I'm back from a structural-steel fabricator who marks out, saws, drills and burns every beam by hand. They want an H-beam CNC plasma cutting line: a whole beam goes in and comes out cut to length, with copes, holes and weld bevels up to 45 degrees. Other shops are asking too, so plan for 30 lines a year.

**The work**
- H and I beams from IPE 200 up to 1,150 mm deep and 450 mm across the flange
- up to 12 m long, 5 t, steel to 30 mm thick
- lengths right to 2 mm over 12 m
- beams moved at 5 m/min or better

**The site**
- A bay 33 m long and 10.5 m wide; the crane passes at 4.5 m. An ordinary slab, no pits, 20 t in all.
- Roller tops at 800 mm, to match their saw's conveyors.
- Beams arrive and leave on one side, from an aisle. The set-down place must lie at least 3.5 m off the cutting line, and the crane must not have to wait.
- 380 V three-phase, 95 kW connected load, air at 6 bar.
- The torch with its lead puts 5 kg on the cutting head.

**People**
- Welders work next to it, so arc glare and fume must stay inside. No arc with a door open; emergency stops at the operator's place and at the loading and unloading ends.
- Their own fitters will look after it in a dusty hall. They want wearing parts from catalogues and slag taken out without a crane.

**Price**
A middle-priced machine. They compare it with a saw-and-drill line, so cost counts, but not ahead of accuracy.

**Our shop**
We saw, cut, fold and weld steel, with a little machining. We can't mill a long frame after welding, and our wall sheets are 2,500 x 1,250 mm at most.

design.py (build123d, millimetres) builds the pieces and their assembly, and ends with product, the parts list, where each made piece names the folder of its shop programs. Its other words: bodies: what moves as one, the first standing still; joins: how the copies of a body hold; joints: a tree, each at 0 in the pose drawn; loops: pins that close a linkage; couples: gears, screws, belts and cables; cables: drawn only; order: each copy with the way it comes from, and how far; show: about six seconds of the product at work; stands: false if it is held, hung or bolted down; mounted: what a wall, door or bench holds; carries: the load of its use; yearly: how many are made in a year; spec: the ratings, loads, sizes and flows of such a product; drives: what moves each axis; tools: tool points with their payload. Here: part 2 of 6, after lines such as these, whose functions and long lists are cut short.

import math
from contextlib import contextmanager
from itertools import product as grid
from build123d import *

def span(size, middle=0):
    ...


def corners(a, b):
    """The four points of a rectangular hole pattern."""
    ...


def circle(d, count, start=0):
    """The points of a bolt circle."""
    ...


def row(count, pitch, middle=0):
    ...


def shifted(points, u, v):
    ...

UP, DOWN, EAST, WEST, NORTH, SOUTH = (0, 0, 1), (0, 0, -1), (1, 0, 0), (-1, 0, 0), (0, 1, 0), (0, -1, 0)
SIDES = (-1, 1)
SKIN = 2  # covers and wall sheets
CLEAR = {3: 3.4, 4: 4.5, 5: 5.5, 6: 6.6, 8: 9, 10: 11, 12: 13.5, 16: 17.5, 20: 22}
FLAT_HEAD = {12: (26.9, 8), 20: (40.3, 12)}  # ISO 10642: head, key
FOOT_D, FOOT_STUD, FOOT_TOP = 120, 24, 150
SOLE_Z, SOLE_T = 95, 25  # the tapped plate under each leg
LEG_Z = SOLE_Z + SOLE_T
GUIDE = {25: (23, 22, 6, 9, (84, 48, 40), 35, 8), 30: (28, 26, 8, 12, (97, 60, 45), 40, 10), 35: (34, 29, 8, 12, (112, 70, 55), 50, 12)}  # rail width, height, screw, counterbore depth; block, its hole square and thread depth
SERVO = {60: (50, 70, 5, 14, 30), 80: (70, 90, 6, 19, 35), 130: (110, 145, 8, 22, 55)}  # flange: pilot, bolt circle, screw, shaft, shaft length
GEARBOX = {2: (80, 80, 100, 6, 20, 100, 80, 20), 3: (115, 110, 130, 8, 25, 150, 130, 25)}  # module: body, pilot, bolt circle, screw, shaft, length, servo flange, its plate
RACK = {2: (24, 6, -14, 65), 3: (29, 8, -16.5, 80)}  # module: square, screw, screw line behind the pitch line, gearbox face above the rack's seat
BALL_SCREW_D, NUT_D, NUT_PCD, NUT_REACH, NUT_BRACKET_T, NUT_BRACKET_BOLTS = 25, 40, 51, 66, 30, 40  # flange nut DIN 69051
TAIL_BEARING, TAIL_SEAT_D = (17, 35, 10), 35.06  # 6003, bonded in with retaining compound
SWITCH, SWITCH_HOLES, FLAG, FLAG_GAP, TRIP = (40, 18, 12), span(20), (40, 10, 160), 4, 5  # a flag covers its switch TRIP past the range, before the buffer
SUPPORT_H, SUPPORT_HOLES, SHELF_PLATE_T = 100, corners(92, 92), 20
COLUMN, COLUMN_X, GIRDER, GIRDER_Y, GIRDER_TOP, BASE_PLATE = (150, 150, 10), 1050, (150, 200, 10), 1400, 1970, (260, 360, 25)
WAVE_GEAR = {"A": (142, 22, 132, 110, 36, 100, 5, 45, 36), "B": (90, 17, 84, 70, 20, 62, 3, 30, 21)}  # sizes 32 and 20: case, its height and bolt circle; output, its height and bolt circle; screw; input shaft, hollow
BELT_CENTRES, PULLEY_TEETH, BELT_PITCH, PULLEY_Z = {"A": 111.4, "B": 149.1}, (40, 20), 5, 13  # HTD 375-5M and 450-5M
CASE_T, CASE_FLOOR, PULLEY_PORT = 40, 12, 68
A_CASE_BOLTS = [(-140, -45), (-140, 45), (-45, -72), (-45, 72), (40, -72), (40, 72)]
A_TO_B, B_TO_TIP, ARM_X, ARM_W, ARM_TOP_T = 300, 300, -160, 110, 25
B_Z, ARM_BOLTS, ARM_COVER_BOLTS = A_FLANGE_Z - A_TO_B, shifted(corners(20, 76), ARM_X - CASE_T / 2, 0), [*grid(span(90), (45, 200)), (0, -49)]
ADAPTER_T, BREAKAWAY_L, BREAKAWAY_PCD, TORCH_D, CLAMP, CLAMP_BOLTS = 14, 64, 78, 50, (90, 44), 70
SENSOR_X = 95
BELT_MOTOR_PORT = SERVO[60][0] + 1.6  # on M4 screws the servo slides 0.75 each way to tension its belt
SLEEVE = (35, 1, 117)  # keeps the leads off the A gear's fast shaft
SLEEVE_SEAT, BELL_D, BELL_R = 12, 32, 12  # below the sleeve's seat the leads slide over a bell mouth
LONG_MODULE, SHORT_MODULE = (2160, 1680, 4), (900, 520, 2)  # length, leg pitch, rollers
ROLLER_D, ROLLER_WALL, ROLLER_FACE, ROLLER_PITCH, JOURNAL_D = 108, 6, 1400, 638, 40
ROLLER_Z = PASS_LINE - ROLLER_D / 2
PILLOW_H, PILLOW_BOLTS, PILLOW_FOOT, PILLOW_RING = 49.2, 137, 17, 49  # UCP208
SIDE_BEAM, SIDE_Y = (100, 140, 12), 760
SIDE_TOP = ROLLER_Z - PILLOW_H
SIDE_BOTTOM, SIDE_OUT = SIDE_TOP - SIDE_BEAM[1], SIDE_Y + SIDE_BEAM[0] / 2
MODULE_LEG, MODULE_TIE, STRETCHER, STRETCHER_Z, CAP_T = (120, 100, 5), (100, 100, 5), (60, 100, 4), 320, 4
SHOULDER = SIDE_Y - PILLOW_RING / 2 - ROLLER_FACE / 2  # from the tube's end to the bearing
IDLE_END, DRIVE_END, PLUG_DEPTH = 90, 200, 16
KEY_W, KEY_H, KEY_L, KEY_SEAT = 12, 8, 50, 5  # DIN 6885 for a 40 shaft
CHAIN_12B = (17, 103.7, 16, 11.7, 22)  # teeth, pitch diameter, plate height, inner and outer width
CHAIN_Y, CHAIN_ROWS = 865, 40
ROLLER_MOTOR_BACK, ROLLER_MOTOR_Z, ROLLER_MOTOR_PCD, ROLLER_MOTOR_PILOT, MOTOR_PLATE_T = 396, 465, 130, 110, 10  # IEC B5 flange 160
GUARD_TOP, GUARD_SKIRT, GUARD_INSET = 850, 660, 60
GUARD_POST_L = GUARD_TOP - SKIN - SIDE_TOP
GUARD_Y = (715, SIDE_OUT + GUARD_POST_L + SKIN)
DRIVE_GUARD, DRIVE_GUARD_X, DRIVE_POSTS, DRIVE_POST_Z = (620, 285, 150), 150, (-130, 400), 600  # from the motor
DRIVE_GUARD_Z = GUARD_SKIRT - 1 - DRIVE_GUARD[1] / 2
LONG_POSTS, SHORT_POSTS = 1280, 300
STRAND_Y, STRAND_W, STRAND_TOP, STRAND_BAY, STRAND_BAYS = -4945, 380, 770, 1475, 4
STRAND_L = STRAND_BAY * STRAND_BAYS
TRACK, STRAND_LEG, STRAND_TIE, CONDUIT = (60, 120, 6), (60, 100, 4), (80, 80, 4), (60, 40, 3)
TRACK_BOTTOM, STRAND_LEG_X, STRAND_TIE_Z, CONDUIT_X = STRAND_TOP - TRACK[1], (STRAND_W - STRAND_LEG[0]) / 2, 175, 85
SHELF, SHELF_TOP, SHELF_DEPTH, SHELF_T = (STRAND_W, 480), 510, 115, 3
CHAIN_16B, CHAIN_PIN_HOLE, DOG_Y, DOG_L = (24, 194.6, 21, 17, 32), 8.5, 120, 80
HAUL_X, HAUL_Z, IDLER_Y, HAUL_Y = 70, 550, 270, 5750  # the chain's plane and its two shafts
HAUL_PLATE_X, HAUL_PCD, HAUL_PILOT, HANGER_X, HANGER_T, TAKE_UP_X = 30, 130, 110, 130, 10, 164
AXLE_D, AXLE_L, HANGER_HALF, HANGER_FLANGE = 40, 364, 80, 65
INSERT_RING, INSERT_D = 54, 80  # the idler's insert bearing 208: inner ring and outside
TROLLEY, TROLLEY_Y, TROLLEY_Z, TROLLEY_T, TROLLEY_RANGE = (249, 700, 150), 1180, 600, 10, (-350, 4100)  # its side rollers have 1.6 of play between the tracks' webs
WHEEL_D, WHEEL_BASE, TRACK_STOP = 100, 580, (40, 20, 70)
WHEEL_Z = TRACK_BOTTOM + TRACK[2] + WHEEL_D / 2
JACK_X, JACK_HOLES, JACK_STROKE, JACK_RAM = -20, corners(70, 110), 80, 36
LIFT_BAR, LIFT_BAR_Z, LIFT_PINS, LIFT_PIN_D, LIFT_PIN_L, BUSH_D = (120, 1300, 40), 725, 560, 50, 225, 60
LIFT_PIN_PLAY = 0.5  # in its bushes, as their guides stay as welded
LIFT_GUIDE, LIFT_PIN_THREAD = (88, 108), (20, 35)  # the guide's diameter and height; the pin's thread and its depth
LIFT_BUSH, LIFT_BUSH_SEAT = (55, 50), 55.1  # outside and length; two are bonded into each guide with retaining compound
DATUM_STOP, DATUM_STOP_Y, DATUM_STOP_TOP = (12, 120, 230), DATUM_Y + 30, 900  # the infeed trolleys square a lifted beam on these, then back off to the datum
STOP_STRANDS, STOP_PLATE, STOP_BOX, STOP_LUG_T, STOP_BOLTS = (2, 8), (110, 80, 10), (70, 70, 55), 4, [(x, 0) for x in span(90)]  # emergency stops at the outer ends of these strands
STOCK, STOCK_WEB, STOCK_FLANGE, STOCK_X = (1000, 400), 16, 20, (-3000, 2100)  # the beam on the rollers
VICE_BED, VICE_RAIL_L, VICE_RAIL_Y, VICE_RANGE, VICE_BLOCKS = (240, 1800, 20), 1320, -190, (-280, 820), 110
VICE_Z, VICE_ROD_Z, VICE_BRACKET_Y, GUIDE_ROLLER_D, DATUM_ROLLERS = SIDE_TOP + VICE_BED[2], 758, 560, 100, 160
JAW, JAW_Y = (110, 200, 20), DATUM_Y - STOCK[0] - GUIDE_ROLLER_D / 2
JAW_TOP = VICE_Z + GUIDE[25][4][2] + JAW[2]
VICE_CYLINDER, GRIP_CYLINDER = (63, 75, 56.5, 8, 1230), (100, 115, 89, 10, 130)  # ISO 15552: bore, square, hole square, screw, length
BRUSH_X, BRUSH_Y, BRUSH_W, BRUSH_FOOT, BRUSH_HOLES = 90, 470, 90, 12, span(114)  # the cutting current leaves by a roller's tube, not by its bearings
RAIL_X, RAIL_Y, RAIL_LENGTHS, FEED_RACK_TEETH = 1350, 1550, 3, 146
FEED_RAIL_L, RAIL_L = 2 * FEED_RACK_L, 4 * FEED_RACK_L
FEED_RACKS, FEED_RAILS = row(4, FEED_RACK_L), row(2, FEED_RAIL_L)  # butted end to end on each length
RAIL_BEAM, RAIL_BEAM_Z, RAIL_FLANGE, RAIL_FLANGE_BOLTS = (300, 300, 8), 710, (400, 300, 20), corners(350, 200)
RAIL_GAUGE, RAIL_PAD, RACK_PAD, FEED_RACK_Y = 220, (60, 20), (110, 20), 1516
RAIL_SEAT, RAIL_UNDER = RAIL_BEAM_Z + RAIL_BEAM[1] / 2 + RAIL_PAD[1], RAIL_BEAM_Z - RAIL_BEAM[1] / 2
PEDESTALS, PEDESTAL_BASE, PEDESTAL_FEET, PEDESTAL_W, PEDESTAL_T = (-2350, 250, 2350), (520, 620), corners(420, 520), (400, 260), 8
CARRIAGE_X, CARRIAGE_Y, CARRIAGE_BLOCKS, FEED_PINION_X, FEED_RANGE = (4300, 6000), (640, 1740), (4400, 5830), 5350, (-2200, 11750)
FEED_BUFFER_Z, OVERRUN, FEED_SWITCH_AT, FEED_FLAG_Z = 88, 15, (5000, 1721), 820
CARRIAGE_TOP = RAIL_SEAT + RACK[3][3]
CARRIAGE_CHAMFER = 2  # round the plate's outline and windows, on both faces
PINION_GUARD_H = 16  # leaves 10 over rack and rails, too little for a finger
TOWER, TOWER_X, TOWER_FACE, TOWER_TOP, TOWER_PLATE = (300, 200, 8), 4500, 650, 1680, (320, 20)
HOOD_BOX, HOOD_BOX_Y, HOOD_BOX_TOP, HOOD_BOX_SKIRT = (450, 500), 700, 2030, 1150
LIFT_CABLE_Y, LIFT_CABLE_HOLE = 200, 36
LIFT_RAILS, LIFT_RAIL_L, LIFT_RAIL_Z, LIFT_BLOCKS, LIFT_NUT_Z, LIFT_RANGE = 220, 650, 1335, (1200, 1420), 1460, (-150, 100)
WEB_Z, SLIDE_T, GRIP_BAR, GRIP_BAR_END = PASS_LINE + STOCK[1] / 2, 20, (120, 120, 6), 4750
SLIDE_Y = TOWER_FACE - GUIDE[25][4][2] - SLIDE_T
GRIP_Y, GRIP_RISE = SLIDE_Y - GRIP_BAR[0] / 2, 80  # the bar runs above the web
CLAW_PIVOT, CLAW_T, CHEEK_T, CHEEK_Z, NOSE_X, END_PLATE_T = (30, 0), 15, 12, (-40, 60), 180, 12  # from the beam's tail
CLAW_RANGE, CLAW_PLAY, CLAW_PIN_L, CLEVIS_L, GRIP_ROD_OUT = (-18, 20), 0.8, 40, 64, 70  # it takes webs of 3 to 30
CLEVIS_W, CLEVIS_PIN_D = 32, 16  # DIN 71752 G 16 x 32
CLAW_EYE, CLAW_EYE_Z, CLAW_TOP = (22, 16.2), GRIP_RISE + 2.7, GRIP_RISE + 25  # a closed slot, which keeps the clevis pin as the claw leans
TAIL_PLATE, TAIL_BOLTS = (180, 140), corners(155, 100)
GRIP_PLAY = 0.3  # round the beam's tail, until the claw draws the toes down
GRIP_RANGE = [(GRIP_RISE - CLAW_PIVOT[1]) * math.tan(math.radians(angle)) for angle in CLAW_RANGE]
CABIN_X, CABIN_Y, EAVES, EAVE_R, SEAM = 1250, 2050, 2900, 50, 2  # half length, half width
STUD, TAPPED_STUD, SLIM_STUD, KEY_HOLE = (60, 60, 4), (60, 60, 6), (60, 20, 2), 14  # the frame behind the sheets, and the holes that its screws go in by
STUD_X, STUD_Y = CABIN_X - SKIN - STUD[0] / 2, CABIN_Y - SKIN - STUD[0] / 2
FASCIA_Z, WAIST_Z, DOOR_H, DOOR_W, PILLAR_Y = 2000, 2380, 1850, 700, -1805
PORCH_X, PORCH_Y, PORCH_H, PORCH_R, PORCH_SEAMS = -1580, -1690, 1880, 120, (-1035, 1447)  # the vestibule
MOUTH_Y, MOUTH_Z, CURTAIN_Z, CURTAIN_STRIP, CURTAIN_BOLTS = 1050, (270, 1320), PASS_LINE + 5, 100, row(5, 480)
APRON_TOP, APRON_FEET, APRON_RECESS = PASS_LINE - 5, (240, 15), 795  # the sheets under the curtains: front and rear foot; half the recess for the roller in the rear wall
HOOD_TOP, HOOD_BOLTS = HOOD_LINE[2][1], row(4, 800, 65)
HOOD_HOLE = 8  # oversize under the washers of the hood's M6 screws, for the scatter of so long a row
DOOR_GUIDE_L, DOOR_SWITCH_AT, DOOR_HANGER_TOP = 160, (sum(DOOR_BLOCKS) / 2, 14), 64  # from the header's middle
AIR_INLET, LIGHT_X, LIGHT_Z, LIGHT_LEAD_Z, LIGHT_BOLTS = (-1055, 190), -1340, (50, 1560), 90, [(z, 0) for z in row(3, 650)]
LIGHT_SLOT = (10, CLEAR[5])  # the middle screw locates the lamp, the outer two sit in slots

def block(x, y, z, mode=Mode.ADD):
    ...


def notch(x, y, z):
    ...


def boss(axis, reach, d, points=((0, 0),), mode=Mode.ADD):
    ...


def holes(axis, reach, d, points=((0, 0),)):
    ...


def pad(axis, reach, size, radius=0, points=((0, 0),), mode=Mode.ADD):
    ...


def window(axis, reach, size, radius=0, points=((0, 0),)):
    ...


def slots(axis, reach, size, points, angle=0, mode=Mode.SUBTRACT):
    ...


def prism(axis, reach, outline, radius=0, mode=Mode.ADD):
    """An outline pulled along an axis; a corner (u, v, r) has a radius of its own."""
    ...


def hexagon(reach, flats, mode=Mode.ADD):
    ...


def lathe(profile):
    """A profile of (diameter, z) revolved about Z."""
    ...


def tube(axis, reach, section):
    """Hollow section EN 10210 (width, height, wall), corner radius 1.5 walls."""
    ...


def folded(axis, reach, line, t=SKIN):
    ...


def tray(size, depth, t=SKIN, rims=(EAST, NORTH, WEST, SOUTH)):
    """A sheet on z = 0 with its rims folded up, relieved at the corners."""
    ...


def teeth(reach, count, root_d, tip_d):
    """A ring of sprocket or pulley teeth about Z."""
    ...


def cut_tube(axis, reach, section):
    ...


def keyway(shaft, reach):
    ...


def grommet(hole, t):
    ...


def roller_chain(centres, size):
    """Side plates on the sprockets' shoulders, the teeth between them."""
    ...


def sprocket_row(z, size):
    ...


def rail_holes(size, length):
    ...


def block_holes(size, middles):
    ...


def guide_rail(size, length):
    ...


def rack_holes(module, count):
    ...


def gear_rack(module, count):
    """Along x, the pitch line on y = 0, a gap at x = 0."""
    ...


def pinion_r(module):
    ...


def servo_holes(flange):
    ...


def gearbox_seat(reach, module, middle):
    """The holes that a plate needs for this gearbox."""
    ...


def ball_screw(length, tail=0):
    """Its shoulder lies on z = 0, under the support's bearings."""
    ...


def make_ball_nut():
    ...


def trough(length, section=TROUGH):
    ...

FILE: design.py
def make_tail_bearing_outer():
    _, d, w = TAIL_BEARING
    with BuildPart() as ring:
        lathe([(23.2, 0), (d, 0), (d, w), (23.2, w)])
    return ring.part


def make_tail_bearing_inner():
    bore, _, w = TAIL_BEARING
    with BuildPart() as ring:
        lathe([(bore, 0), (23, 0), (23, w), (bore, w)])
    return ring.part


# ---------------------------------------------------------------- wrist and torch

def wave_case(name):
    """Flexspline flange and outer race, on z = 0; its pilot reaches into the housing below."""
    d, h, pcd, out_d, _, _, screw, shaft, _ = WAVE_GEAR[name]
    with BuildPart() as case:
        lathe([(shaft + 0.1, -3), (PULLEY_PORT - 0.03, -3), (PULLEY_PORT - 0.03, 0), (d, 0), (d, h), (out_d + 0.1, h), (out_d + 0.1, h - 3), (out_d + 6, h - 6), (out_d + 0.1, h - 9), (out_d + 0.1, 5), (shaft + 0.1, 5)])
        holes("Z", (0, h), CLEAR[screw], circle(pcd, 6, 30))
    return case.part


def wave_output(name):
    """Circular spline and inner race of the crossed-roller bearing."""
    _, h, _, d, rise, pcd, screw, shaft, _ = WAVE_GEAR[name]
    with BuildPart() as ring:
        lathe([(d - 20, 5.1), (d, 5.1), (d, h - 9), (d + 5.9, h - 6), (d, h - 3), (d, h + rise - 0.6), (d - 1.2, h + rise), (shaft + 0.1, h + rise), (shaft + 0.1, h), (d - 20, h)])
        holes("Z", (h + rise - 12, h + rise), screw, circle(pcd, 8))
    return ring.part


def wave_generator(name):
    _, h, _, d, rise, _, _, shaft, hollow = WAVE_GEAR[name]
    with BuildPart() as generator:
        lathe([(hollow, -34), (shaft, -34), (shaft, 5.1), (d - 20.2, 5.1), (d - 20.2, h - 0.1), (shaft, h - 0.1), (shaft, h + rise - 1), (hollow, h + rise - 1)])
    return generator.part


def make_a_gear_case():
    return wave_case("A")


def make_a_gear_output():
    return wave_output("A")


def make_a_wave_generator():
    return wave_generator("A")


def make_b_gear_case():
    return wave_case("B")


def make_b_gear_output():
    return wave_output("B")


def make_b_wave_generator():
    return wave_generator("B")


def pulley_d(count):
    """Over the teeth of an HTD 5M pulley."""
    return count * BELT_PITCH / math.pi - 1.14


def pulley(count, bore, hub, on_motor=False):
    with BuildPart() as wheel:
        boss("Z", (0, 8), hub)
        teeth((8, 21), count, pulley_d(count) - 4, pulley_d(count))
        if on_motor:
            boss("Z", (20, 21), hub)  # flange
            keyway(bore, (0, 21))
        holes("Z", (0, 21), bore)
        holes("X", (-hub, 0), 4, [(0, 4)])
    return wheel.part


def make_motor_pulley():
    return pulley(PULLEY_TEETH[1], SERVO[60][3], 34, on_motor=True)


def make_a_pulley():
    return pulley(PULLEY_TEETH[0], WAVE_GEAR["A"][7], 65)


def make_b_pulley():
    return pulley(PULLEY_TEETH[0], WAVE_GEAR["B"][7], 65)


def timing_belt(centres):
    big, small = (pulley_d(count) / 2 for count in PULLEY_TEETH)
    sine = (big - small) / centres
    cosine = math.sqrt(1 - sine ** 2)
    with BuildPart() as belt:
        with BuildSketch():
            for more, mode in ((1.5, Mode.ADD), (0.02, Mode.SUBTRACT)):
                a, b = ((big + more) * sine, (big + more) * cosine), (centres + (small + more) * sine, (small + more) * cosine)
                with BuildLine():
                    Line(a, b)
                    ThreePointArc(b, (centres + small + more, 0), (b[0], -b[1]))
                    Line((b[0], -b[1]), (a[0], -a[1]))
                    ThreePointArc((a[0], -a[1]), (-big - more, 0), a)
                make_face(mode=mode)
        extrude(amount=4.5, both=True)
    return belt.part


def make_a_belt():
    return timing_belt(BELT_CENTRES["A"])


def make_b_belt():
    return timing_belt(BELT_CENTRES["B"])


def make_a_housing():
    with BuildPart() as housing:
        prism("Z", (0, CASE_T), [(-155, -56), (-60, -85), (75, -85), (75, 85), (-60, 85), (-155, 56)], 14)
        prism("Z", (CASE_FLOOR, CASE_T), [(-138, -24, 20), (-35, -40, 20), (42, -40, 30), (42, 40, 30), (-35, 40, 20), (-138, 24, 20)], mode=Mode.SUBTRACT)
        holes("Z", (0, CASE_FLOOR), PULLEY_PORT)
        holes("Z", (0, 18), 5, circle(WAVE_GEAR["A"][2], 6, 30))
        holes("Z", (CASE_T - 24, CASE_T), 8, A_CASE_BOLTS)
    return housing.part


def make_arm_top():
    """Its recess takes the A gear's output; the arm hangs from its far end."""
    through = (-ARM_TOP_T, 3)
    with BuildPart() as plate:
        prism("Z", through, [(ARM_X - CASE_T, -ARM_W / 2), (-90, -ARM_W / 2, 30), (-40, -66, 30), (40, -66, 30), (120, -30, 12), (120, 30, 12), (40, 66, 30), (-40, 66, 30), (-90, ARM_W / 2, 30), (ARM_X - CASE_T, ARM_W / 2)])
        holes("Z", (0, 3), WAVE_GEAR["A"][3] + 0.1)
        holes("Z", (-SLEEVE_SEAT, 0), SLEEVE[0] + 0.05)
        holes("Z", through, BELL_D)
        fillet(plate.faces().sort_by(Axis.Z)[0].inner_wires()[0].edges(), BELL_R)
        holes("Z", through, CLEAR[5], circle(WAVE_GEAR["A"][5], 8))
        holes("Z", through, CLEAR[8], ARM_BOLTS)
        holes("Z", through, CLEAR[5], [(SENSOR_X, y) for y in span(30)])
    return plate.part


def make_cable_sleeve():
    d, wall, length = SLEEVE
    with BuildPart() as sleeve:
        boss("Z", (0, length), d)
        holes("Z", (0, length), d - 2 * wall)
    return sleeve.part


def arm_outline(top):
    half = ARM_W / 2
    return [(-half, top), (-half, -half, 50), (half, -half, 50), (half, top)]


def make_arm():
    """The back of the C: the B gear and its servo on one face, the belt in a pocket of the other."""
    motor, top = BELT_CENTRES["B"], A_TO_B - ARM_TOP_T
    with BuildPart() as arm:
        prism("Z", (-CASE_T, 0), arm_outline(top))
        prism("Z", (-CASE_T, -CASE_FLOOR), [(-37, -37, 35), (37, -37, 35), (37, motor + 36, 14), (-37, motor + 36, 14)], mode=Mode.SUBTRACT)
        holes("Z", (-CASE_FLOOR, 0), PULLEY_PORT)
        holes("Z", (-CASE_FLOOR, 0), BELT_MOTOR_PORT, [(0, motor)])
        holes("Z", (-CASE_FLOOR, 0), 4, shifted(servo_holes(60), 0, motor))
        holes("Z", (-10, 0), 3, circle(WAVE_GEAR["B"][2], 6))
        holes("Z", (-CASE_T, 14 - CASE_T), 4, ARM_COVER_BOLTS)
        holes("Y", (top - 24, top), 8, [(y, x - ARM_X) for x, y in ARM_BOLTS])
    return arm.part


def make_belt_cover():
    with BuildPart() as cover:
        prism("Z", (-SKIN, 0), arm_outline(215), 4)
        holes("Z", (-SKIN, 0), CLEAR[4], ARM_COVER_BOLTS)
    return cover.part


def adapter_profile():
    d = WAVE_GEAR["B"][3] + 0.1
    return [(25, 0), (d, 0), (d, -2.5), (d + 1, -3), (91, -3), (92, -2.5), (92, ADAPTER_T - 0.5), (91, ADAPTER_T), (25, ADAPTER_T)]


def make_torch_adapter():
    pcd = WAVE_GEAR["B"][5]
    with BuildPart() as adapter:
        lathe(adapter_profile())
        holes("Z", (0, ADAPTER_T), CLEAR[3], circle(pcd, 8))
        holes("Z", (ADAPTER_T - 4, ADAPTER_T), 6.5, circle(pcd, 8))
        holes("Z", (-3, ADAPTER_T), 5, circle(BREAKAWAY_PCD, 4, 22.5))
    return adapter.part


def make_breakaway():
    with BuildPart() as holder:
        lathe([(0, 0), (90, 0), (90, 8), (66, 8), (66, 40), (60, 40), (60, 42), (66, 42), (66, BREAKAWAY_L - 8), (50, BREAKAWAY_L), (0, BREAKAWAY_L)])
        holes("Z", (0, 8), CLEAR[5], circle(BREAKAWAY_PCD, 4, 22.5))
        holes("Z", (BREAKAWAY_L - 14, BREAKAWAY_L), 6, [(x, 0) for x in span(22)])
    return holder.part


def clamp_back():
    return ARM_X + WAVE_GEAR["B"][1] + WAVE_GEAR["B"][4] + ADAPTER_T + BREAKAWAY_L


def make_torch_cradle():
    back, fixings = clamp_back(), [(0, z) for z in span(22)]
    with BuildPart() as cradle:
        prism("Z", span(CLAMP[1]), [(back, -25), (-25, -CLAMP[0] / 2), (-1, -CLAMP[0] / 2), (-1, CLAMP[0] / 2), (-25, CLAMP[0] / 2), (back, 25)])
        holes("Z", span(CLAMP[1]), TORCH_D)
        holes("X", (back, 0), CLEAR[6], fixings)
        holes("X", (back + 10, 0), 11, fixings)
        holes("X", (-19, 0), 6, corners(CLAMP_BOLTS, 24))
    return cradle.part


def make_torch_cap():
    with BuildPart() as cap:
        prism("Z", span(CLAMP[1]), [(1, -CLAMP[0] / 2), (36, -CLAMP[0] / 2, 4), (36, CLAMP[0] / 2, 4), (1, CLAMP[0] / 2)])
        holes("Z", span(CLAMP[1]), TORCH_D)
        holes("X", (0, 36), CLEAR[6], corners(CLAMP_BOLTS, 24))
    return cap.part


def make_plasma_torch():
    tip = -B_TO_TIP
    with BuildPart() as torch:
        lathe([(0, tip + 6), (3, tip + 6), (3, tip), (10, tip), (38, tip + 28), (38, tip + 40), (46, tip + 48), (46, tip + 100), (TORCH_D, tip + 100), (TORCH_D, 60), (28, 75), (0, 75)])
    return torch.part


def make_laser_sensor():
    with BuildPart() as sensor:
        pad("Z", (-85, 0), (40, 56), 5)
        boss("Z", (-90, -85), 24)
        holes("Z", (-14, 0), 5, [(0, y) for y in span(30)])
    return sensor.part


# ---------------------------------------------------------------- roller conveyors

def pillow_holes(module):
    return [(x, 0) for middle in row(module[2], ROLLER_PITCH) for x in span(PILLOW_BOLTS, middle)]


def side_beam(module):
    with BuildPart() as beam:
        tube("X", span(module[0] - 2 * CAP_T), SIDE_BEAM)
        holes("Z", (0, SIDE_BEAM[1]), 12, pillow_holes(module))
    return beam.part


def make_long_side_beam():
    return side_beam(LONG_MODULE)


def make_short_side_beam():
    return side_beam(SHORT_MODULE)


def make_side_beam_cap():
    with BuildPart() as cap:
        pad("X", span(CAP_T), (SIDE_BEAM[0] - 8, SIDE_BEAM[1] - 8), 8)
        holes("X", span(CAP_T), 6, [(0, -50)])  # vent
    return cap.part


def make_module_leg():
    return cut_tube("Z", (0, SIDE_BOTTOM - LEG_Z), MODULE_LEG)


def make_module_tie():
    return cut_tube("Y", span(2 * SIDE_Y - SIDE_BEAM[0]), MODULE_TIE)


def make_long_stretcher():
    return cut_tube("X", span(LONG_MODULE[1] - MODULE_LEG[0]), STRETCHER)


def make_short_stretcher():
    return cut_tube("X", span(SHORT_MODULE[1] - MODULE_LEG[0]), STRETCHER)


def make_module_sole():
    with BuildPart() as sole:
        block(span(140), span(120), (0, SOLE_T))
        holes("Z", (0, SOLE_T), FOOT_STUD)
    return sole.part


def make_roller_tube():
    with BuildPart() as shell:
        boss("Z", span(ROLLER_FACE), ROLLER_D)
        holes("Z", span(ROLLER_FACE), ROLLER_D - 2 * ROLLER_WALL)
    return shell.part


def journal_profile(length):
    plug, rim, seat = ROLLER_D - 2 * ROLLER_WALL - 0.6, ROLLER_D - 8, JOURNAL_D - 0.02
    return [(0, -PLUG_DEPTH), (plug - 2, -PLUG_DEPTH), (plug, 1 - PLUG_DEPTH), (plug, 0), (rim, 0), (rim, 6), (50, 6), (50, SHOULDER), (seat, SHOULDER), (seat, length - 1), (seat - 2, length), (0, length)]


def make_idle_journal():
    with BuildPart() as journal:
        lathe(journal_profile(IDLE_END))
    return journal.part


def make_drive_journal():
    with BuildPart() as journal:
        lathe(journal_profile(DRIVE_END))
        slots("X", (JOURNAL_D / 2 - KEY_SEAT, JOURNAL_D), (KEY_L, KEY_W), [(0, CHAIN_Y - ROLLER_FACE / 2)], 90)
    return journal.part


def make_key():
    with BuildPart() as key:
        slots("X", (0, KEY_H), (KEY_L - 0.2, KEY_W - 0.02), [(0, 0)], 90, Mode.ADD)
    return key.part


def make_pillow_block():
    with BuildPart() as housing:
        block(span(184), span(54), (-PILLOW_H, PILLOW_FOOT - PILLOW_H))
        prism("Y", span(36), [(-50, -40), (50, -40), (50, 50, 48), (-50, 50, 48)])
        holes("Y", span(54), 53)
        holes("Y", span(20), 62)
        slots("Z", (-PILLOW_H, 0), (21, 17), [(x, 0) for x in span(PILLOW_BOLTS)])  # the chains are set here
    return housing.part


def make_pillow_insert():
    with BuildPart() as ring:
        boss("Y", span(PILLOW_RING), 52)
        boss("Y", span(19.8), 61.8)
        holes("Y", span(PILLOW_RING), JOURNAL_D)
    return ring.part


def make_roller_sprocket():
    with BuildPart() as wheel:
        boss("Z", span(70), 70)
        for z in span(CHAIN_ROWS):
            sprocket_row(z, CHAIN_12B)
        holes("Z", span(70), JOURNAL_D)
        notch((0, JOURNAL_D / 2 + 3.3), span(KEY_W), span(70))
        holes("X", (-40, 0), 8)
    return wheel.part


def make_motor_sprocket():
    with BuildPart() as wheel:
        boss("Z", (-35, 0), 70)
        sprocket_row(0, CHAIN_12B)
        holes("Z", span(70), 30)
        notch((0, 18.3), span(8), span(70))
        holes("X", (-40, 0), 8, [(0, -24)])
    return wheel.part


def make_roller_chain():
    return roller_chain(ROLLER_PITCH, CHAIN_12B)


def make_drive_chain():
    return roller_chain(math.hypot(ROLLER_MOTOR_BACK, ROLLER_Z - ROLLER_MOTOR_Z), CHAIN_12B)


def make_roller_gearmotor():
    with BuildPart() as motor:
        lathe([(30.2, -40), (30.2, 3), (ROLLER_MOTOR_PILOT, 3), (ROLLER_MOTOR_PILOT, 0), (160, 0), (160, -16), (135, -16), (150, -170), (125, -170), (125, -190), (156, -190), (156, -420), (130, -440), (0, -440), (0, -40)])
        block((60, 120), span(90), (-320, -220))  # terminal box
        holes("Z", (-16, 0), 8, circle(ROLLER_MOTOR_PCD, 4, 45))
    return motor.part


def make_roller_gearmotor_shaft():
    with BuildPart() as shaft:
        boss("Z", (-39.9, 86), 30)
        block((0, 18), span(7.96), (42, 82))  # key
    return shaft.part


def make_roller_motor_plate():
    with BuildPart() as plate:
        pad("Y", (0, MOTOR_PLATE_T), (180, 250), 10, [(0, 40)])
        holes("Y", (0, MOTOR_PLATE_T), ROLLER_MOTOR_PILOT + 1)
        holes("Y", (0, MOTOR_PLATE_T), CLEAR[8], circle(ROLLER_MOTOR_PCD, 4, 45))
    return plate.part


def make_guard_post():
    with BuildPart() as post:
        block(span(40), span(20), (0, GUARD_POST_L))
        holes("Z", (GUARD_POST_L - 22, GUARD_POST_L), 8)
    return post.part


def make_drive_guard():
    with BuildPart() as guard:
        tray(DRIVE_GUARD[:2], DRIVE_GUARD[2], rims=(EAST, WEST, SOUTH))
        holes("Z", (0, SKIN), CLEAR[8], [(x - DRIVE_GUARD_X, DRIVE_POST_Z - DRIVE_GUARD_Z) for x in DRIVE_POSTS])
    return guard.part


def chain_guard(module, posts):
    near, far = GUARD_Y
    with BuildPart() as guard:
        folded("X", span(module[0] - 2 * GUARD_INSET), [(near, -38), (near, 0), (far, 0), (far, GUARD_SKIRT - GUARD_TOP)])
        holes("Z", (-SKIN, 0), CLEAR[8], [(x, SIDE_Y) for x in span(posts)])
    return guard.part


def make_long_guard():
    return chain_guard(LONG_MODULE, LONG_POSTS)


def make_short_guard():
    return chain_guard(SHORT_MODULE, SHORT_POSTS)


# ---------------------------------------------------------------- cross transfer

def make_strand_track():
    w, h, wall = TRACK
    reach = span(STRAND_L + STRAND_LEG[1])
    with BuildPart() as track:
        block((0, w), reach, span(h))
        notch((wall, w), reach, span(h - 2 * wall))
    return track.part


def make_strand_leg():
    return cut_tube("Z", (0, TRACK_BOTTOM - LEG_Z), STRAND_LEG)


def make_strand_tie():
    return cut_tube("X", span(STRAND_W - 2 * STRAND_LEG[0]), STRAND_TIE)


def make_strand_conduit():
    return cut_tube("Y", (0, STRAND_L), CONDUIT)


def make_strand_sole():
    with BuildPart() as sole:
        block(span(STRAND_W + 20), span(120), (0, SOLE_T))
        holes("Z", (0, SOLE_T), FOOT_STUD, [(x, 0) for x in span(2 * STRAND_LEG_X)])
    return sole.part


def make_strand_cap():
    """Closes the ends of the tracks, and slopes back at the top."""
    with BuildPart() as cap:
        folded("X", span(STRAND_W), [(0, 0), (-45, 0), (-45, TRACK[1] - 30), (-2, TRACK[1])], SHELF_T)
    return cap.part


def make_strand_shelf():
    with BuildPart() as shelf:
        tray(SHELF, SHELF_DEPTH, SHELF_T, (EAST, NORTH, WEST))
    return shelf.part


def make_haul_plate():
    foot, end = STRAND_TIE_Z + STRAND_TIE[1] / 2 - HAUL_Z, STRAND_L - HAUL_Y + 30
    shoulder = TRACK_BOTTOM - STRAND_TIE[1] - HAUL_Z
    with BuildPart() as plate:
        prism("X", (0, MOTOR_PLATE_T), [(-90, 90, 20), (-90, -90, 20), (end - 60, foot), (end, foot), (end, shoulder), (90, shoulder, 10), (90, 90, 20)])
        holes("X", (0, MOTOR_PLATE_T), HAUL_PILOT + 1)
        notch((0, MOTOR_PLATE_T), (-90, 0), span(42))  # the shaft slides in here
        holes("X", (0, MOTOR_PLATE_T), CLEAR[10], circle(HAUL_PCD, 4, 45))
    return plate.part


def make_idler_hanger():
    """A fork for one end of the axle; its flange takes the take-up screw."""
    with BuildPart() as hanger:
        folded("Z", span(2 * (TRACK_BOTTOM - HAUL_Z)), [(HANGER_X + HANGER_FLANGE, -HANGER_HALF), (HANGER_X, -HANGER_HALF), (HANGER_X, HANGER_HALF)], HANGER_T)
        slots("X", (HANGER_X, HANGER_X + HANGER_T), (2 * HANGER_HALF, AXLE_D + 1), [(HANGER_HALF / 2, 0)])
        holes("Y", (-HANGER_HALF, HANGER_T - HANGER_HALF), CLEAR[10], [(TAKE_UP_X, 0)])
    return hanger.part


def make_idler_axle():
    with BuildPart() as axle:
        boss("X", span(AXLE_L), AXLE_D)
        holes("Y", span(AXLE_D), 10, [(x, 0) for x in span(2 * TAKE_UP_X)])
    return axle.part


def make_haul_gearmotor():
    with BuildPart() as motor:
        pad("X", (-130, 0), (200, 240), 30, [(0, -30)])
        boss("X", (0, 4), HAUL_PILOT)
        boss("Y", (100, 200), 110, [(-76, -90)])
        boss("Y", (200, 440), 156, [(-76, -90)])
        block((-115, -25), (250, 350), (-40, 16))  # terminal box
        holes("X", (-60, 4), 35.2)
        holes("X", (-20, 0), 10, circle(HAUL_PCD, 4, 45))
    return motor.part


def make_haul_gearmotor_shaft():
    with BuildPart() as shaft:
        boss("X", (-59.9, 72), 35)
        block((26, 70), (0, 20.5), span(9.96))  # key
    return shaft.part


def make_haul_sprocket():
    with BuildPart() as wheel:
        boss("Z", (0, 34), 75)
        sprocket_row(0, CHAIN_16B)
        holes("Z", span(80), 35)
        notch((0, 20.8), span(10), span(80))
        holes("X", (-40, 0), 8, [(0, 25)])
    return wheel.part


def make_idler_sprocket():
    with BuildPart() as wheel:
        sprocket_row(0, CHAIN_16B)
        holes("Z", span(40), INSERT_RING + 1)
        holes("Z", span(16), INSERT_D)
    return wheel.part


def make_idler_sleeve():
    with BuildPart() as sleeve:
        boss("Z", (-16, 30), INSERT_RING)
        boss("Z", span(15.8), INSERT_D - 0.2)
        holes("Z", (-16, 30), AXLE_D)
        holes("X", (-INSERT_RING / 2, 0), 6, [(0, 23)])
    return sleeve.part


def make_haul_chain():
    return roller_chain(HAUL_Y - IDLER_Y, CHAIN_16B)


def make_track_stop():
    with BuildPart() as stop:
        block(span(TRACK_STOP[0]), span(TRACK_STOP[1]), (0, TRACK_STOP[2]))
    return stop.part


def make_datum_stop():
    t, w, h = DATUM_STOP
    with BuildPart() as stop:
        block((0, t), (0, w), (-h, 0))
    return stop.part


def make_stop_plate():
    with BuildPart() as plate:
        pad("Z", (0, STOP_PLATE[2]), STOP_PLATE[:2])
        holes("Z", (0, STOP_PLATE[2]), 5, STOP_BOLTS)
    return plate.part


def make_stop_station():
    top = STOP_BOX[2]
    with BuildPart() as station:
        pad("Z", (0, STOP_LUG_T), (STOP_PLATE[0] - 4, 24), 4)
        pad("Z", (0, top), STOP_BOX[:2], 6)
        lathe([(0, top), (28, top), (28, top + 14), (40, top + 14), (40, top + 24), (32, top + 28), (0, top + 28)])
        holes("Z", (0, STOP_LUG_T), CLEAR[5], STOP_BOLTS)
    return station.part


def make_trolley():
    w, length, h = TROLLEY
    with BuildPart() as trolley:
        folded("Y", span(length), [(w / 2, h), (w / 2, 0), (-w / 2, 0), (-w / 2, h)], TROLLEY_T)
        holes("X", span(w), 20.5, [(y, WHEEL_Z - TROLLEY_Z) for y in span(WHEEL_BASE)])
        holes("Z", (0, TROLLEY_T), JACK_RAM + 8, [(JACK_X, 0)])
        holes("Z", (0, TROLLEY_T), CLEAR[12], shifted(JACK_HOLES, JACK_X, 0))
        holes("Z", (0, TROLLEY_T), BUSH_D + 0.6, [(JACK_X, y) for y in span(LIFT_PINS)])
    return trolley.part


def make_chain_dog():
    line = HAUL_Z + CHAIN_16B[1] / 2 - TROLLEY_Z - TROLLEY_T
    with BuildPart() as dog:
        block(span(15), span(DOG_L), (0, line + 8))
        holes("X", span(15), CHAIN_PIN_HOLE, [(y, line) for y in span(50.8)])
    return dog.part


def make_track_roller():
    with BuildPart() as roller:
        lathe([(0, -32), (20, -32), (20, 0), (40, 0), (40, 14), (WHEEL_D - 0.2, 14), (WHEEL_D - 0.2, 54), (40, 54), (36, 58.7), (0, 58.7)])
    return roller.part


def make_jack():
    with BuildPart() as jack:
        pad("Z", (-100, 0), (100, 140), 10)
        boss("Z", (-210, -100), 60)
        boss("Y", (-230, -70), 125, [(-15, -95)])
        holes("Z", (-200, 0), JACK_RAM + 0.2)
        holes("Z", (-25, 0), 12, JACK_HOLES)
    return jack.part


def make_jack_ram():
    top = LIFT_BAR_Z - TROLLEY_Z
    with BuildPart() as ram:
        boss("Z", (-190, top), JACK_RAM)
        holes("Z", (top - 25, top), 12)
    return ram.part


def make_lift_bar():
    w, length, t = LIFT_BAR
    with BuildPart() as bar:
        block(span(w), span(length), (0, t))
        for screw, stations in ((12, [0]), (LIFT_PIN_THREAD[0], span(LIFT_PINS))):
            with Locations(*[(0, y, t) for y in stations]):
                CounterSinkHole(CLEAR[screw] / 2, FLAT_HEAD[screw][0] / 2, counter_sink_angle=90)
    return bar.part


def make_lift_pin():
    d = LIFT_PIN_D - LIFT_PIN_PLAY
    with BuildPart() as pin:
        lathe([(0, -LIFT_PIN_L), (d - 2, -LIFT_PIN_L), (d, 1 - LIFT_PIN_L), (d, -1), (d - 2, 0), (0, 0)])
        holes("Z", (-LIFT_PIN_THREAD[1], 0), LIFT_PIN_THREAD[0])
    return pin.part


def lift_guide_profile():
    d, h = LIFT_GUIDE
    seat = h - 2 * LIFT_BUSH[1]
    return [(LIFT_PIN_D + 2, -16), (BUSH_D - 2, -16), (BUSH_D, -15), (BUSH_D, 0), (d, 0), (d, h - 1), (d - 2, h), (LIFT_BUSH_SEAT, h), (LIFT_BUSH_SEAT, seat), (LIFT_PIN_D + 2, seat)]


def make_lift_guide():
    with BuildPart() as guide:
        lathe(lift_guide_profile())
    return guide.part


def make_lift_bush():
    d, length = LIFT_BUSH
    with BuildPart() as bush:
        lathe([(LIFT_PIN_D, 0), (d, 0), (d, length), (LIFT_PIN_D, length)])
    return bush.part


# ---------------------------------------------------------------- guide vices

def make_vice_bed():
    with BuildPart() as bed:
        block(span(VICE_BED[0]), span(VICE_BED[1]), span(VICE_BED[2]))
        holes("Z", span(VICE_BED[2]), 6, [(0, VICE_RAIL_Y + y) for y in rail_holes(25, VICE_RAIL_L)] + [(BRUSH_X, BRUSH_Y + y) for y in BRUSH_HOLES])
    return bed.part


def make_earthing_brush():
    tip, level = (ROLLER_PITCH - ROLLER_D) / 2 - BRUSH_X - 0.1, ROLLER_Z - VICE_Z
    with BuildPart() as holder:
        block(span(50), span(BRUSH_W + 48), (0, BRUSH_FOOT))
        block((-25, tip - 15), span(BRUSH_W), (BRUSH_FOOT, 2 * level - BRUSH_FOOT))
        block((tip - 15, tip), span(BRUSH_W - 10), span(25, level))
        holes("Z", (0, BRUSH_FOOT), CLEAR[6], [(0, y) for y in BRUSH_HOLES])
    return holder.part


def make_vice_rail():
    return guide_rail(25, VICE_RAIL_L)


def make_vice_bracket():
    with BuildPart() as bracket:
        block(span(120), (-END_PLATE_T, 0), (VICE_Z - VICE_ROD_Z, 40))
        holes("Y", (-END_PLATE_T, 0), 46)
        holes("Y", (-END_PLATE_T, 0), CLEAR[8], corners(VICE_CYLINDER[2], VICE_CYLINDER[2]))
    return bracket.part


def make_datum_post():
    height = JAW_TOP - VICE_Z
    with BuildPart() as post:
        boss("Z", (0, height), 60)
        holes("Z", (height - 26, height), 20)
    return post.part


def make_vice_jaw():
    with BuildPart() as jaw:
        block(span(JAW[0]), span(JAW[1]), (-JAW[2], 0))
        holes("Z", (-JAW[2], 0), CLEAR[6], block_holes(25, [(0, y) for y in span(VICE_BLOCKS)]))
        holes("Z", (-JAW[2], 0), 20)
    return jaw.part


def make_jaw_lug():
    with BuildPart() as lug:
        block(span(80), (0, 25), (-17, 23))
        holes("Y", (0, 25), 16)
    return lug.part


def make_guide_roller():
    with BuildPart() as roller:
        lathe([(62, 32), (GUIDE_ROLLER_D - 4, 32), (GUIDE_ROLLER_D, 34), (GUIDE_ROLLER_D, 140), (GUIDE_ROLLER_D - 12, 150), (62, 150), (62, 135), (40.1, 135), (40.1, 47), (62, 47)])
    return roller.part


def make_guide_roller_stud():
    with BuildPart() as stud:
        lathe([(0, -19), (20, -19), (20, 0), (40, 0), (40, 33), (61.9, 33), (61.9, 46.9), (40, 46.9), (40, 135.1), (61.9, 135.1), (61.9, 149), (0, 149)])
        hexagon((0, 24), 46)
    return stud.part


def air_cylinder(size):
    bore, square, pitch, screw, length = size
    with BuildPart() as barrel:
        pad("Z", (-length, 0), (square - 6, square - 6), 12)
        for z in (-length, -32):
            pad("Z", (z, z + 32), (square, square), 6)
        boss("Z", (0, 10), 45)
        holes("Z", (20 - length, -24), bore)
        holes("Z", (-24, 10), 20.1)
        holes("Z", (-18, 0), screw, corners(pitch, pitch))
    return barrel.part


def make_vice_cylinder():
    return air_cylinder(VICE_CYLINDER)


def vice_rod_out():
    return VICE_BRACKET_Y - JAW_Y - JAW[1] / 2 - 25


def make_vice_piston():
    out = vice_rod_out()
    with BuildPart() as piston:
        boss("Z", (20 - VICE_CYLINDER[4] + VICE_RANGE[1], VICE_RANGE[0] - 24), VICE_CYLINDER[0] - 0.1)
        boss("Z", (VICE_RANGE[0] - 24, out), 20)
        boss("Z", (out, out + 22), 16)
    return piston.part

def make_h_beam():
    depth, flange = STOCK
    with BuildPart() as beam:
        block(STOCK_X, (-depth, 0), span(flange))
        for side in SIDES:
            window("X", STOCK_X, (depth - 2 * STOCK_FLANGE, flange), 20, [(-depth / 2, side * (flange + STOCK_WEB) / 2)])
    return beam.part


# ---------------------------------------------------------------- feed rail

def make_rail_beam():
    return cut_tube("X", span(RAIL_L - 2 * RAIL_FLANGE[2]), RAIL_BEAM)


def make_rail_flange():
    with BuildPart() as flange:
        pad("X", span(RAIL_FLANGE[2]), RAIL_FLANGE[:2], 15)
        holes("X", span(RAIL_FLANGE[2]), CLEAR[16], [*RAIL_FLANGE_BOLTS, (0, 0)])
    return flange.part


def feed_pad(size, middle, rack):
    with BuildPart() as bar:
        block(span(RAIL_L - 1), span(size[0], middle), (-size[1], 0))
        holes("Z", (-size[1], 0), 8, [(u + x, 0) for u, x in grid(FEED_RAILS, rail_holes(35, FEED_RAIL_L))])
        if rack:
            holes("Z", (-size[1], 0), 8, [(u + x, FEED_RACK_Y + RACK[3][2] - RAIL_Y + RAIL_GAUGE / 2) for u, x in grid(FEED_RACKS, rack_holes(3, FEED_RACK_TEETH))])
    return bar.part


def make_feed_rail_pad():
    return feed_pad(RAIL_PAD, 0, rack=False)


def make_feed_rack_pad():
    return feed_pad(RACK_PAD, (RACK_PAD[0] - RAIL_PAD[0]) / 2, rack=True)


def make_feed_rail():
    return guide_rail(35, FEED_RAIL_L)


def make_feed_rack():
    return gear_rack(3, FEED_RACK_TEETH)


def make_feed_stop():
    with BuildPart() as post:
        block((-40, 0), span(60), (0, FEED_BUFFER_Z + 22))
        holes("X", (-22, 0), 10, [(0, FEED_BUFFER_Z)])
    return post.part


def make_pedestal_base():
    with BuildPart() as base:
        pad("Z", (0, SOLE_T), PEDESTAL_BASE, 40)
        holes("Z", (0, SOLE_T), FOOT_STUD, PEDESTAL_FEET)
        holes("Z", (0, SOLE_T), 180)
    return base.part


def pedestal_line(inset=0):
    """One flank, from the base up to the beam: it leans in to a waist."""
    foot, waist, height = PEDESTAL_W[0] / 2 - inset, PEDESTAL_W[1] / 2 - inset, RAIL_UNDER - LEG_Z
    return [(foot, 0), (waist, 300), (waist, height)]


def make_pedestal_side():
    with BuildPart() as side:
        prism("Y", span(PEDESTAL_T), pedestal_line() + [(-x, z) for x, z in reversed(pedestal_line())])
    return side.part


def make_pedestal_flank():
    (foot, _), *rest = pedestal_line(PEDESTAL_T + 8)
    with BuildPart() as flank:
        folded("Y", span(PEDESTAL_W[1] - PEDESTAL_T), [(foot, 0.2), *rest], PEDESTAL_T)
    return flank.part


def make_feed_trough():
    return trough(RAIL_L - 200)


# ---------------------------------------------------------------- feed carriage and gripper

def carriage_bolts():
    return block_holes(35, grid([x - TOWER_X for x in CARRIAGE_BLOCKS], span(RAIL_GAUGE)))


def make_carriage_plate():
    (front, back), (near, far), through = CARRIAGE_X, CARRIAGE_Y, (-GEARBOX[3][7], 0)
    with BuildPart() as plate:
        prism("Z", through, shifted([(front, near), (front + 500, near), (front + 800, near + 200), (back, near + 200), (back, far), (front, far)], -TOWER_X, -RAIL_Y), 30)
        window("Z", through, (300, 340), 40, [(back - 270 - TOWER_X, -420), (back - 750 - TOWER_X, -420)])
        chamfer(plate.faces().filter_by(Plane.XY).edges(), CARRIAGE_CHAMFER)
        holes("Z", through, CLEAR[8], carriage_bolts())
        gearbox_seat(through, 3, (FEED_PINION_X - TOWER_X, FEED_RACK_Y + pinion_r(3) - RAIL_Y))
        holes("Z", (-14, 0), 4, shifted([(-TOWER_X, y - RAIL_Y) for y in SWITCH_HOLES], *FEED_SWITCH_AT))
    return plate.part


def make_pinion_guard():
    return cut_tube("Z", (-PINION_GUARD_H, 0), COLUMN)


def make_tower_tube():
    return cut_tube("Z", (0, TOWER_TOP - CARRIAGE_TOP), TOWER)


def make_tower_plate():
    with BuildPart() as plate:
        block(span(TOWER_PLATE[0]), (0, TOWER_PLATE[1]), (0, TOWER_TOP - CARRIAGE_TOP))
        holes("Y", (0, TOWER_PLATE[1]), 6, list(grid(span(LIFT_RAILS), [LIFT_RAIL_Z - CARRIAGE_TOP + z for z in rail_holes(25, LIFT_RAIL_L)])))
    return plate.part


def make_tower_shelf():
    size, screw = [side - 2 * SKIN for side in HOOD_BOX], (0, SLIDE_Y - NUT_REACH - HOOD_BOX_Y)
    with BuildPart() as shelf:
        pad("Z", (0, SHELF_PLATE_T), size, 10)
        holes("Z", (0, SHELF_PLATE_T), 66, [screw])
        holes("Z", (0, SHELF_PLATE_T), LIFT_CABLE_HOLE, [(0, LIFT_CABLE_Y)])
        holes("Z", (0, SHELF_PLATE_T), 8, shifted(SUPPORT_HOLES, *screw))
        for side in SIDES:
            holes("X", span(32, side * size[0] / 2), 6, [(y, SHELF_PLATE_T / 2) for y in span(300)])
    return shelf.part


def make_shelf_grommet():
    return grommet(LIFT_CABLE_HOLE - 0.6, SHELF_PLATE_T)


def tower_wrap(bottom):
    """Two sides of the white box over the lift's servo."""
    x, y = (side / 2 for side in HOOD_BOX)
    bar_top = WEB_Z + GRIP_RISE + GRIP_BAR[1] / 2 + LIFT_RANGE[1]
    with BuildPart() as wrap:
        folded("Z", (bottom - TOWER_TOP, HOOD_BOX_TOP - SKIN - TOWER_TOP), [(-x, SKIN + 0.5 - y), (-x, y), (x, y)])
        holes("X", (-x, SKIN - x), CLEAR[6], [(v, SHELF_PLATE_T / 2) for v in span(300)])
        if bottom < bar_top:
            notch((-x, SKIN - x), (-y, SLIDE_Y + 10 - HOOD_BOX_Y), (bottom - TOWER_TOP, bar_top + OVERRUN - TOWER_TOP))
    return wrap.part


def make_tower_cover():
    return tower_wrap(HOOD_BOX_SKIRT)


def make_tower_hood():
    return tower_wrap(TOWER_TOP - 5)


def make_tower_lid():
    with BuildPart() as lid:
        tray([side + 5 * SKIN for side in HOOD_BOX], 25)
    return lid.part


def make_lift_rail():
    return guide_rail(25, LIFT_RAIL_L)


def make_lift_ball_screw():
    return ball_screw(455)


def make_lift_ball_nut():
    return make_ball_nut()


def make_gripper_slide():
    with BuildPart() as slide:
        block(span(300), (0, SLIDE_T), (0, TOWER_TOP - LIFT_RANGE[1] - WEB_Z))
        holes("Y", (0, SLIDE_T), CLEAR[6], block_holes(25, grid(span(LIFT_RAILS), [z - WEB_Z for z in LIFT_BLOCKS])))
        holes("Y", (0, SLIDE_T), CLEAR[8], [(x, LIFT_NUT_Z - NUT_BRACKET_T / 2 - WEB_Z) for x in span(NUT_BRACKET_BOLTS)])
    return slide.part


def make_lift_stop():
    with BuildPart() as stop:
        block(span(50), (-30, 0), (0, LIFT_BLOCKS[0] + LIFT_RANGE[0] - GUIDE[25][4][0] / 2 - CARRIAGE_TOP))
    return stop.part


def make_gripper_bar():
    return cut_tube("X", (NOSE_X + END_PLATE_T, GRIP_BAR_END - STOCK_X[1]), GRIP_BAR)


def make_nose_plate():
    with BuildPart() as plate:
        pad("X", (0, END_PLATE_T), (GRIP_BAR[0] + 10, 190), 8, [(0, -29)])
        holes("X", (0, END_PLATE_T), 50)
    return plate.part


def make_tail_plate():
    with BuildPart() as plate:
        pad("X", (0, END_PLATE_T), TAIL_PLATE, 8)
        window("X", (0, END_PLATE_T), (108, 108), 3)
        holes("X", (0, END_PLATE_T), 8, TAIL_BOLTS)
    return plate.part


def make_cylinder_plate():
    with BuildPart() as plate:
        pad("X", (0, END_PLATE_T), TAIL_PLATE, 8)
        holes("X", (0, END_PLATE_T), 46)
        holes("X", (0, END_PLATE_T), CLEAR[8], TAIL_BOLTS)
        holes("X", (0, END_PLATE_T), CLEAR[10], corners(GRIP_CYLINDER[2], GRIP_CYLINDER[2]))
    return plate.part


def make_gripper_cheek():
    """Its toe lies on the web, and its throat is the stop for the beam's tail."""
    toe, throat, (low, high) = STOCK_WEB / 2 + GRIP_PLAY, GRIP_PLAY, CHEEK_Z
    with BuildPart() as cheek:
        prism("Y", span(CHEEK_T), [(throat, toe), (throat, low, 10), (NOSE_X, low), (NOSE_X, high), (-45, high, 15), (-70, toe + 12, 4), (-45, toe)])
        holes("Y", span(CHEEK_T), 20, [CLAW_PIVOT])
    return cheek.part


def make_claw():
    """A bell crank of 80 to 46: the rod's 4.5 kN in the eye drives the tooth up into the web with 7.8 kN."""
    x = CLAW_PIVOT[0]
    with BuildPart() as claw:
        prism("Y", span(CLAW_T), [(-16, -STOCK_WEB / 2), (-28, -20, 3), (-10, -36, 15), (x + 28, -30, 24), (x + 22, CLAW_TOP, 15), (x - 22, CLAW_TOP, 15), (x - 23, -18, 6), (-6, -18, 6)])
        holes("Y", span(CLAW_T), 20.1, [CLAW_PIVOT])
        slots("Y", span(CLAW_T), CLAW_EYE, [(x, CLAW_EYE_Z)], 90)
    return claw.part


def claw_grip():
    return CLAW_T + CLAW_PLAY + 2 * CHEEK_T


def make_claw_pin():
    with BuildPart() as pin:
        lathe([(0, -CLAW_PIN_L - 22), (16, -CLAW_PIN_L - 22), (16, -CLAW_PIN_L), (19.96, -CLAW_PIN_L), (19.96, 0), (30, 0), (30, 14), (0, 14)])
        hexagon((7, 14), 10, Mode.SUBTRACT)
    return pin.part


def make_clevis():
    with BuildPart() as clevis:
        prism("Y", span(CLEVIS_W), [(-19, -16, 15), (CLEVIS_L, -16), (CLEVIS_L, 16), (-19, 16, 15)])
        notch((-19, 36), span(16), span(32))
        holes("Y", span(CLEVIS_W), CLEVIS_PIN_D)
        holes("X", (38, CLEVIS_L), 16)
    return clevis.part


def make_clevis_pin():
    shank = CLEVIS_PIN_D - 0.04
    with BuildPart() as pin:
        lathe([(0, -CLEVIS_W - 17), (12, -CLEVIS_W - 17), (12, -CLEVIS_W), (shank, -CLEVIS_W), (shank, 0), (25, 0), (25, 4.5), (0, 4.5)])
        window("Z", (0, 4.5), (4, 25), 0, [(x, 0) for x in span(26)])  # spanner flats
    return pin.part


def pull_rod_span():
    return CLAW_PIVOT[0] + 42, GRIP_BAR_END - STOCK_X[1] + 2 * END_PLATE_T - GRIP_ROD_OUT + 20


def make_pull_rod():
    with BuildPart() as rod:
        boss("X", pull_rod_span(), 16)
    return rod.part


def make_grip_cylinder():
    return air_cylinder(GRIP_CYLINDER)


def make_grip_piston():
    with BuildPart() as piston:
        boss("Z", (24 - GRIP_CYLINDER[4] - GRIP_RANGE[0], -25 - GRIP_RANGE[1]), GRIP_CYLINDER[0] - 0.1)
        boss("Z", (-25 - GRIP_RANGE[1], GRIP_ROD_OUT), 20)
        boss("Z", (GRIP_ROD_OUT - 26, GRIP_ROD_OUT), 26)
        holes("Z", (GRIP_ROD_OUT - 24, GRIP_ROD_OUT), 16)
    return piston.part


# ---------------------------------------------------------------- cabin

def sheet(axis, outline, t=SKIN):
    with BuildPart() as panel:
        prism(axis, span(t), outline)
    return panel.part


def oblong(u, v):
    return [(u[0], v[0]), (u[1], v[0]), (u[1], v[1]), (u[0], v[1])]


def wall_bolts():
    return [(0, z) for z in row(3, 1100, 1500)]


def make_end_post():
    with BuildPart() as post:
        tube("Z", (0, EAVES - SKIN), STUD)
        holes("Y", (0, STUD[0]), CLEAR[6], wall_bolts())
        holes("Y", (-STUD[0], 0), KEY_HOLE, wall_bolts())
    return post.part


def make_corner_post():
    with BuildPart() as post:
        tube("Z", (0, EAVES - SKIN - STUD[0]), TAPPED_STUD)
        holes("Y", (0, STUD[0]), 6, wall_bolts())
    return post.part


def end_rail_span():
    return span(2 * STUD_Y - 3 * STUD[0])


def make_end_rail():
    return cut_tube("Y", end_rail_span(), STUD)


def make_eaves_rail():
    with BuildPart() as rail:
        tube("Y", end_rail_span(), STUD)
        holes("Z", (0, STUD[0]), HOOD_HOLE, [(0, y) for y in HOOD_BOLTS])
        holes("Z", (-STUD[0], 0), KEY_HOLE, [(0, y) for y in HOOD_BOLTS])
    return rail.part


def make_side_rail():
    return cut_tube("X", span(2 * STUD_X - STUD[0]), STUD)


def door_rail_length():
    return 2 * STUD_X - STUD[0] - 36


def make_door_header():
    with BuildPart() as header:
        tube("X", span(2 * STUD_X - STUD[0]), TAPPED_STUD)
        holes("Y", (0, STUD[0]), 6, [(x, 0) for x in rail_holes(25, door_rail_length())])
        holes("Z", (0, STUD[0]), 4, [(side * DOOR_SWITCH_AT[0] + x, DOOR_SWITCH_AT[1]) for side, x in grid(SIDES, SWITCH_HOLES)])
    return header.part


def make_jamb():
    return cut_tube("Z", (0, DOOR_H), STUD)


def make_door_jamb():
    return cut_tube("Z", (0, DOOR_H), SLIM_STUD)


def make_lintel():
    with BuildPart() as lintel:
        tube("Y", span(2 * MOUTH_Y), STUD)
        holes("X", (0, STUD[0]), 4, [(y, 0) for y in CURTAIN_BOLTS])
    return lintel.part


def make_sill_rail():
    return cut_tube("Y", span(2 * MOUTH_Y), STUD)


def make_far_fascia():
    return sheet("X", oblong((SEAM / 2, CABIN_Y), (FASCIA_Z, EAVES)))


def make_near_fascia():
    """It runs down into the pillar round the corner of the dark band."""
    return sheet("X", [(-SEAM / 2, FASCIA_Z), (-SEAM / 2, EAVES), (-CABIN_Y, EAVES, EAVE_R + SKIN), (-CABIN_Y, DOOR_H - 50), (PILLAR_Y, DOOR_H - 50), (PILLAR_Y, FASCIA_Z, 180)])


def make_rear_fascia():
    return sheet("X", [(-SEAM / 2, FASCIA_Z), (-SEAM / 2, EAVES), (-CABIN_Y, EAVES, EAVE_R + SKIN), (-CABIN_Y, FASCIA_Z)])


def make_pillar():
    return sheet("X", oblong((-CABIN_Y, PILLAR_Y), (0, DOOR_H - 50 - SEAM)))


def make_near_band():
    top, edge = FASCIA_Z - SEAM, PILLAR_Y + SEAM
    return sheet("X", [(edge, 0), (PORCH_Y - 1, 0), (PORCH_Y - 1, PORCH_H + 1, PORCH_R + SKIN + 1), (-MOUTH_Y, PORCH_H + 1), (-MOUTH_Y, top), (edge, top, 180 - SEAM)])


def band_length():
    return (CABIN_Y + MOUTH_Y) / 2


def make_top_band():
    return sheet("X", oblong((SEAM, band_length()), (PORCH_H + 1, FASCIA_Z - SEAM)))


def porch_depth():
    return PORCH_X + SKIN, SKIN - CABIN_X


def make_near_porch_shell():
    low, middle, high = [(LIGHT_X, z + sum(LIGHT_Z) / 2) for z, _ in LIGHT_BOLTS]
    with BuildPart() as shell:
        folded("X", porch_depth(), [(PORCH_Y, 0), (PORCH_Y, PORCH_H, PORCH_R), (PORCH_SEAMS[0], PORCH_H)])
        holes("Y", (PORCH_Y, PORCH_Y + SKIN), CLEAR[5], [middle])
        slots("Y", (PORCH_Y, PORCH_Y + SKIN), LIGHT_SLOT, [low, high], 90)
        holes("Y", (PORCH_Y, PORCH_Y + SKIN), 12, [(LIGHT_X, LIGHT_LEAD_Z)])
    return shell.part


def make_far_porch_shell():
    with BuildPart() as shell:
        folded("X", porch_depth(), [(PORCH_SEAMS[1], PORCH_H), (CABIN_Y, PORCH_H), (CABIN_Y, 0)])
    return shell.part


def make_porch_roof():
    return sheet("Z", oblong(porch_depth(), PORCH_SEAMS))


def make_near_porch_face():
    return sheet("X", [(PORCH_Y, 0), (-MOUTH_Y, 0), (-MOUTH_Y, PORCH_H), (PORCH_Y, PORCH_H, PORCH_R + SKIN)])


def make_far_porch_face():
    return sheet("X", oblong((MOUTH_Y, CABIN_Y), (0, PORCH_H)))


def make_porch_brow():
    return sheet("X", oblong(span(2 * MOUTH_Y - 1), (MOUTH_Z[1], PORCH_H)))


def make_porch_sill():
    return sheet("X", oblong(span(2 * MOUTH_Y - 1), (0, MOUTH_Z[0])))


def make_rear_side_sheet():
    return sheet("X", oblong((MOUTH_Y, CABIN_Y), (0, FASCIA_Z - SEAM)))


def make_rear_brow():
    return sheet("X", oblong(span(2 * MOUTH_Y - 2 * SEAM), (MOUTH_Z[1], FASCIA_Z - SEAM)))


def apron(foot):
    """Closes a mouth up to the rollers, cut round the side beams and the feet of their bearings."""
    low, high = SIDE_BOTTOM - 5, SIDE_TOP + PILLOW_FOOT + 5
    block(span(SKIN), span(2 * MOUTH_Y + STUD[0]), (foot, APRON_TOP))
    window("X", span(SKIN), (SIDE_BEAM[0] + 10, high - low), 0, [(y, (low + high) / 2) for y in span(2 * SIDE_Y)])


def make_front_apron():
    with BuildPart() as panel:
        apron(APRON_FEET[0])
    return panel.part
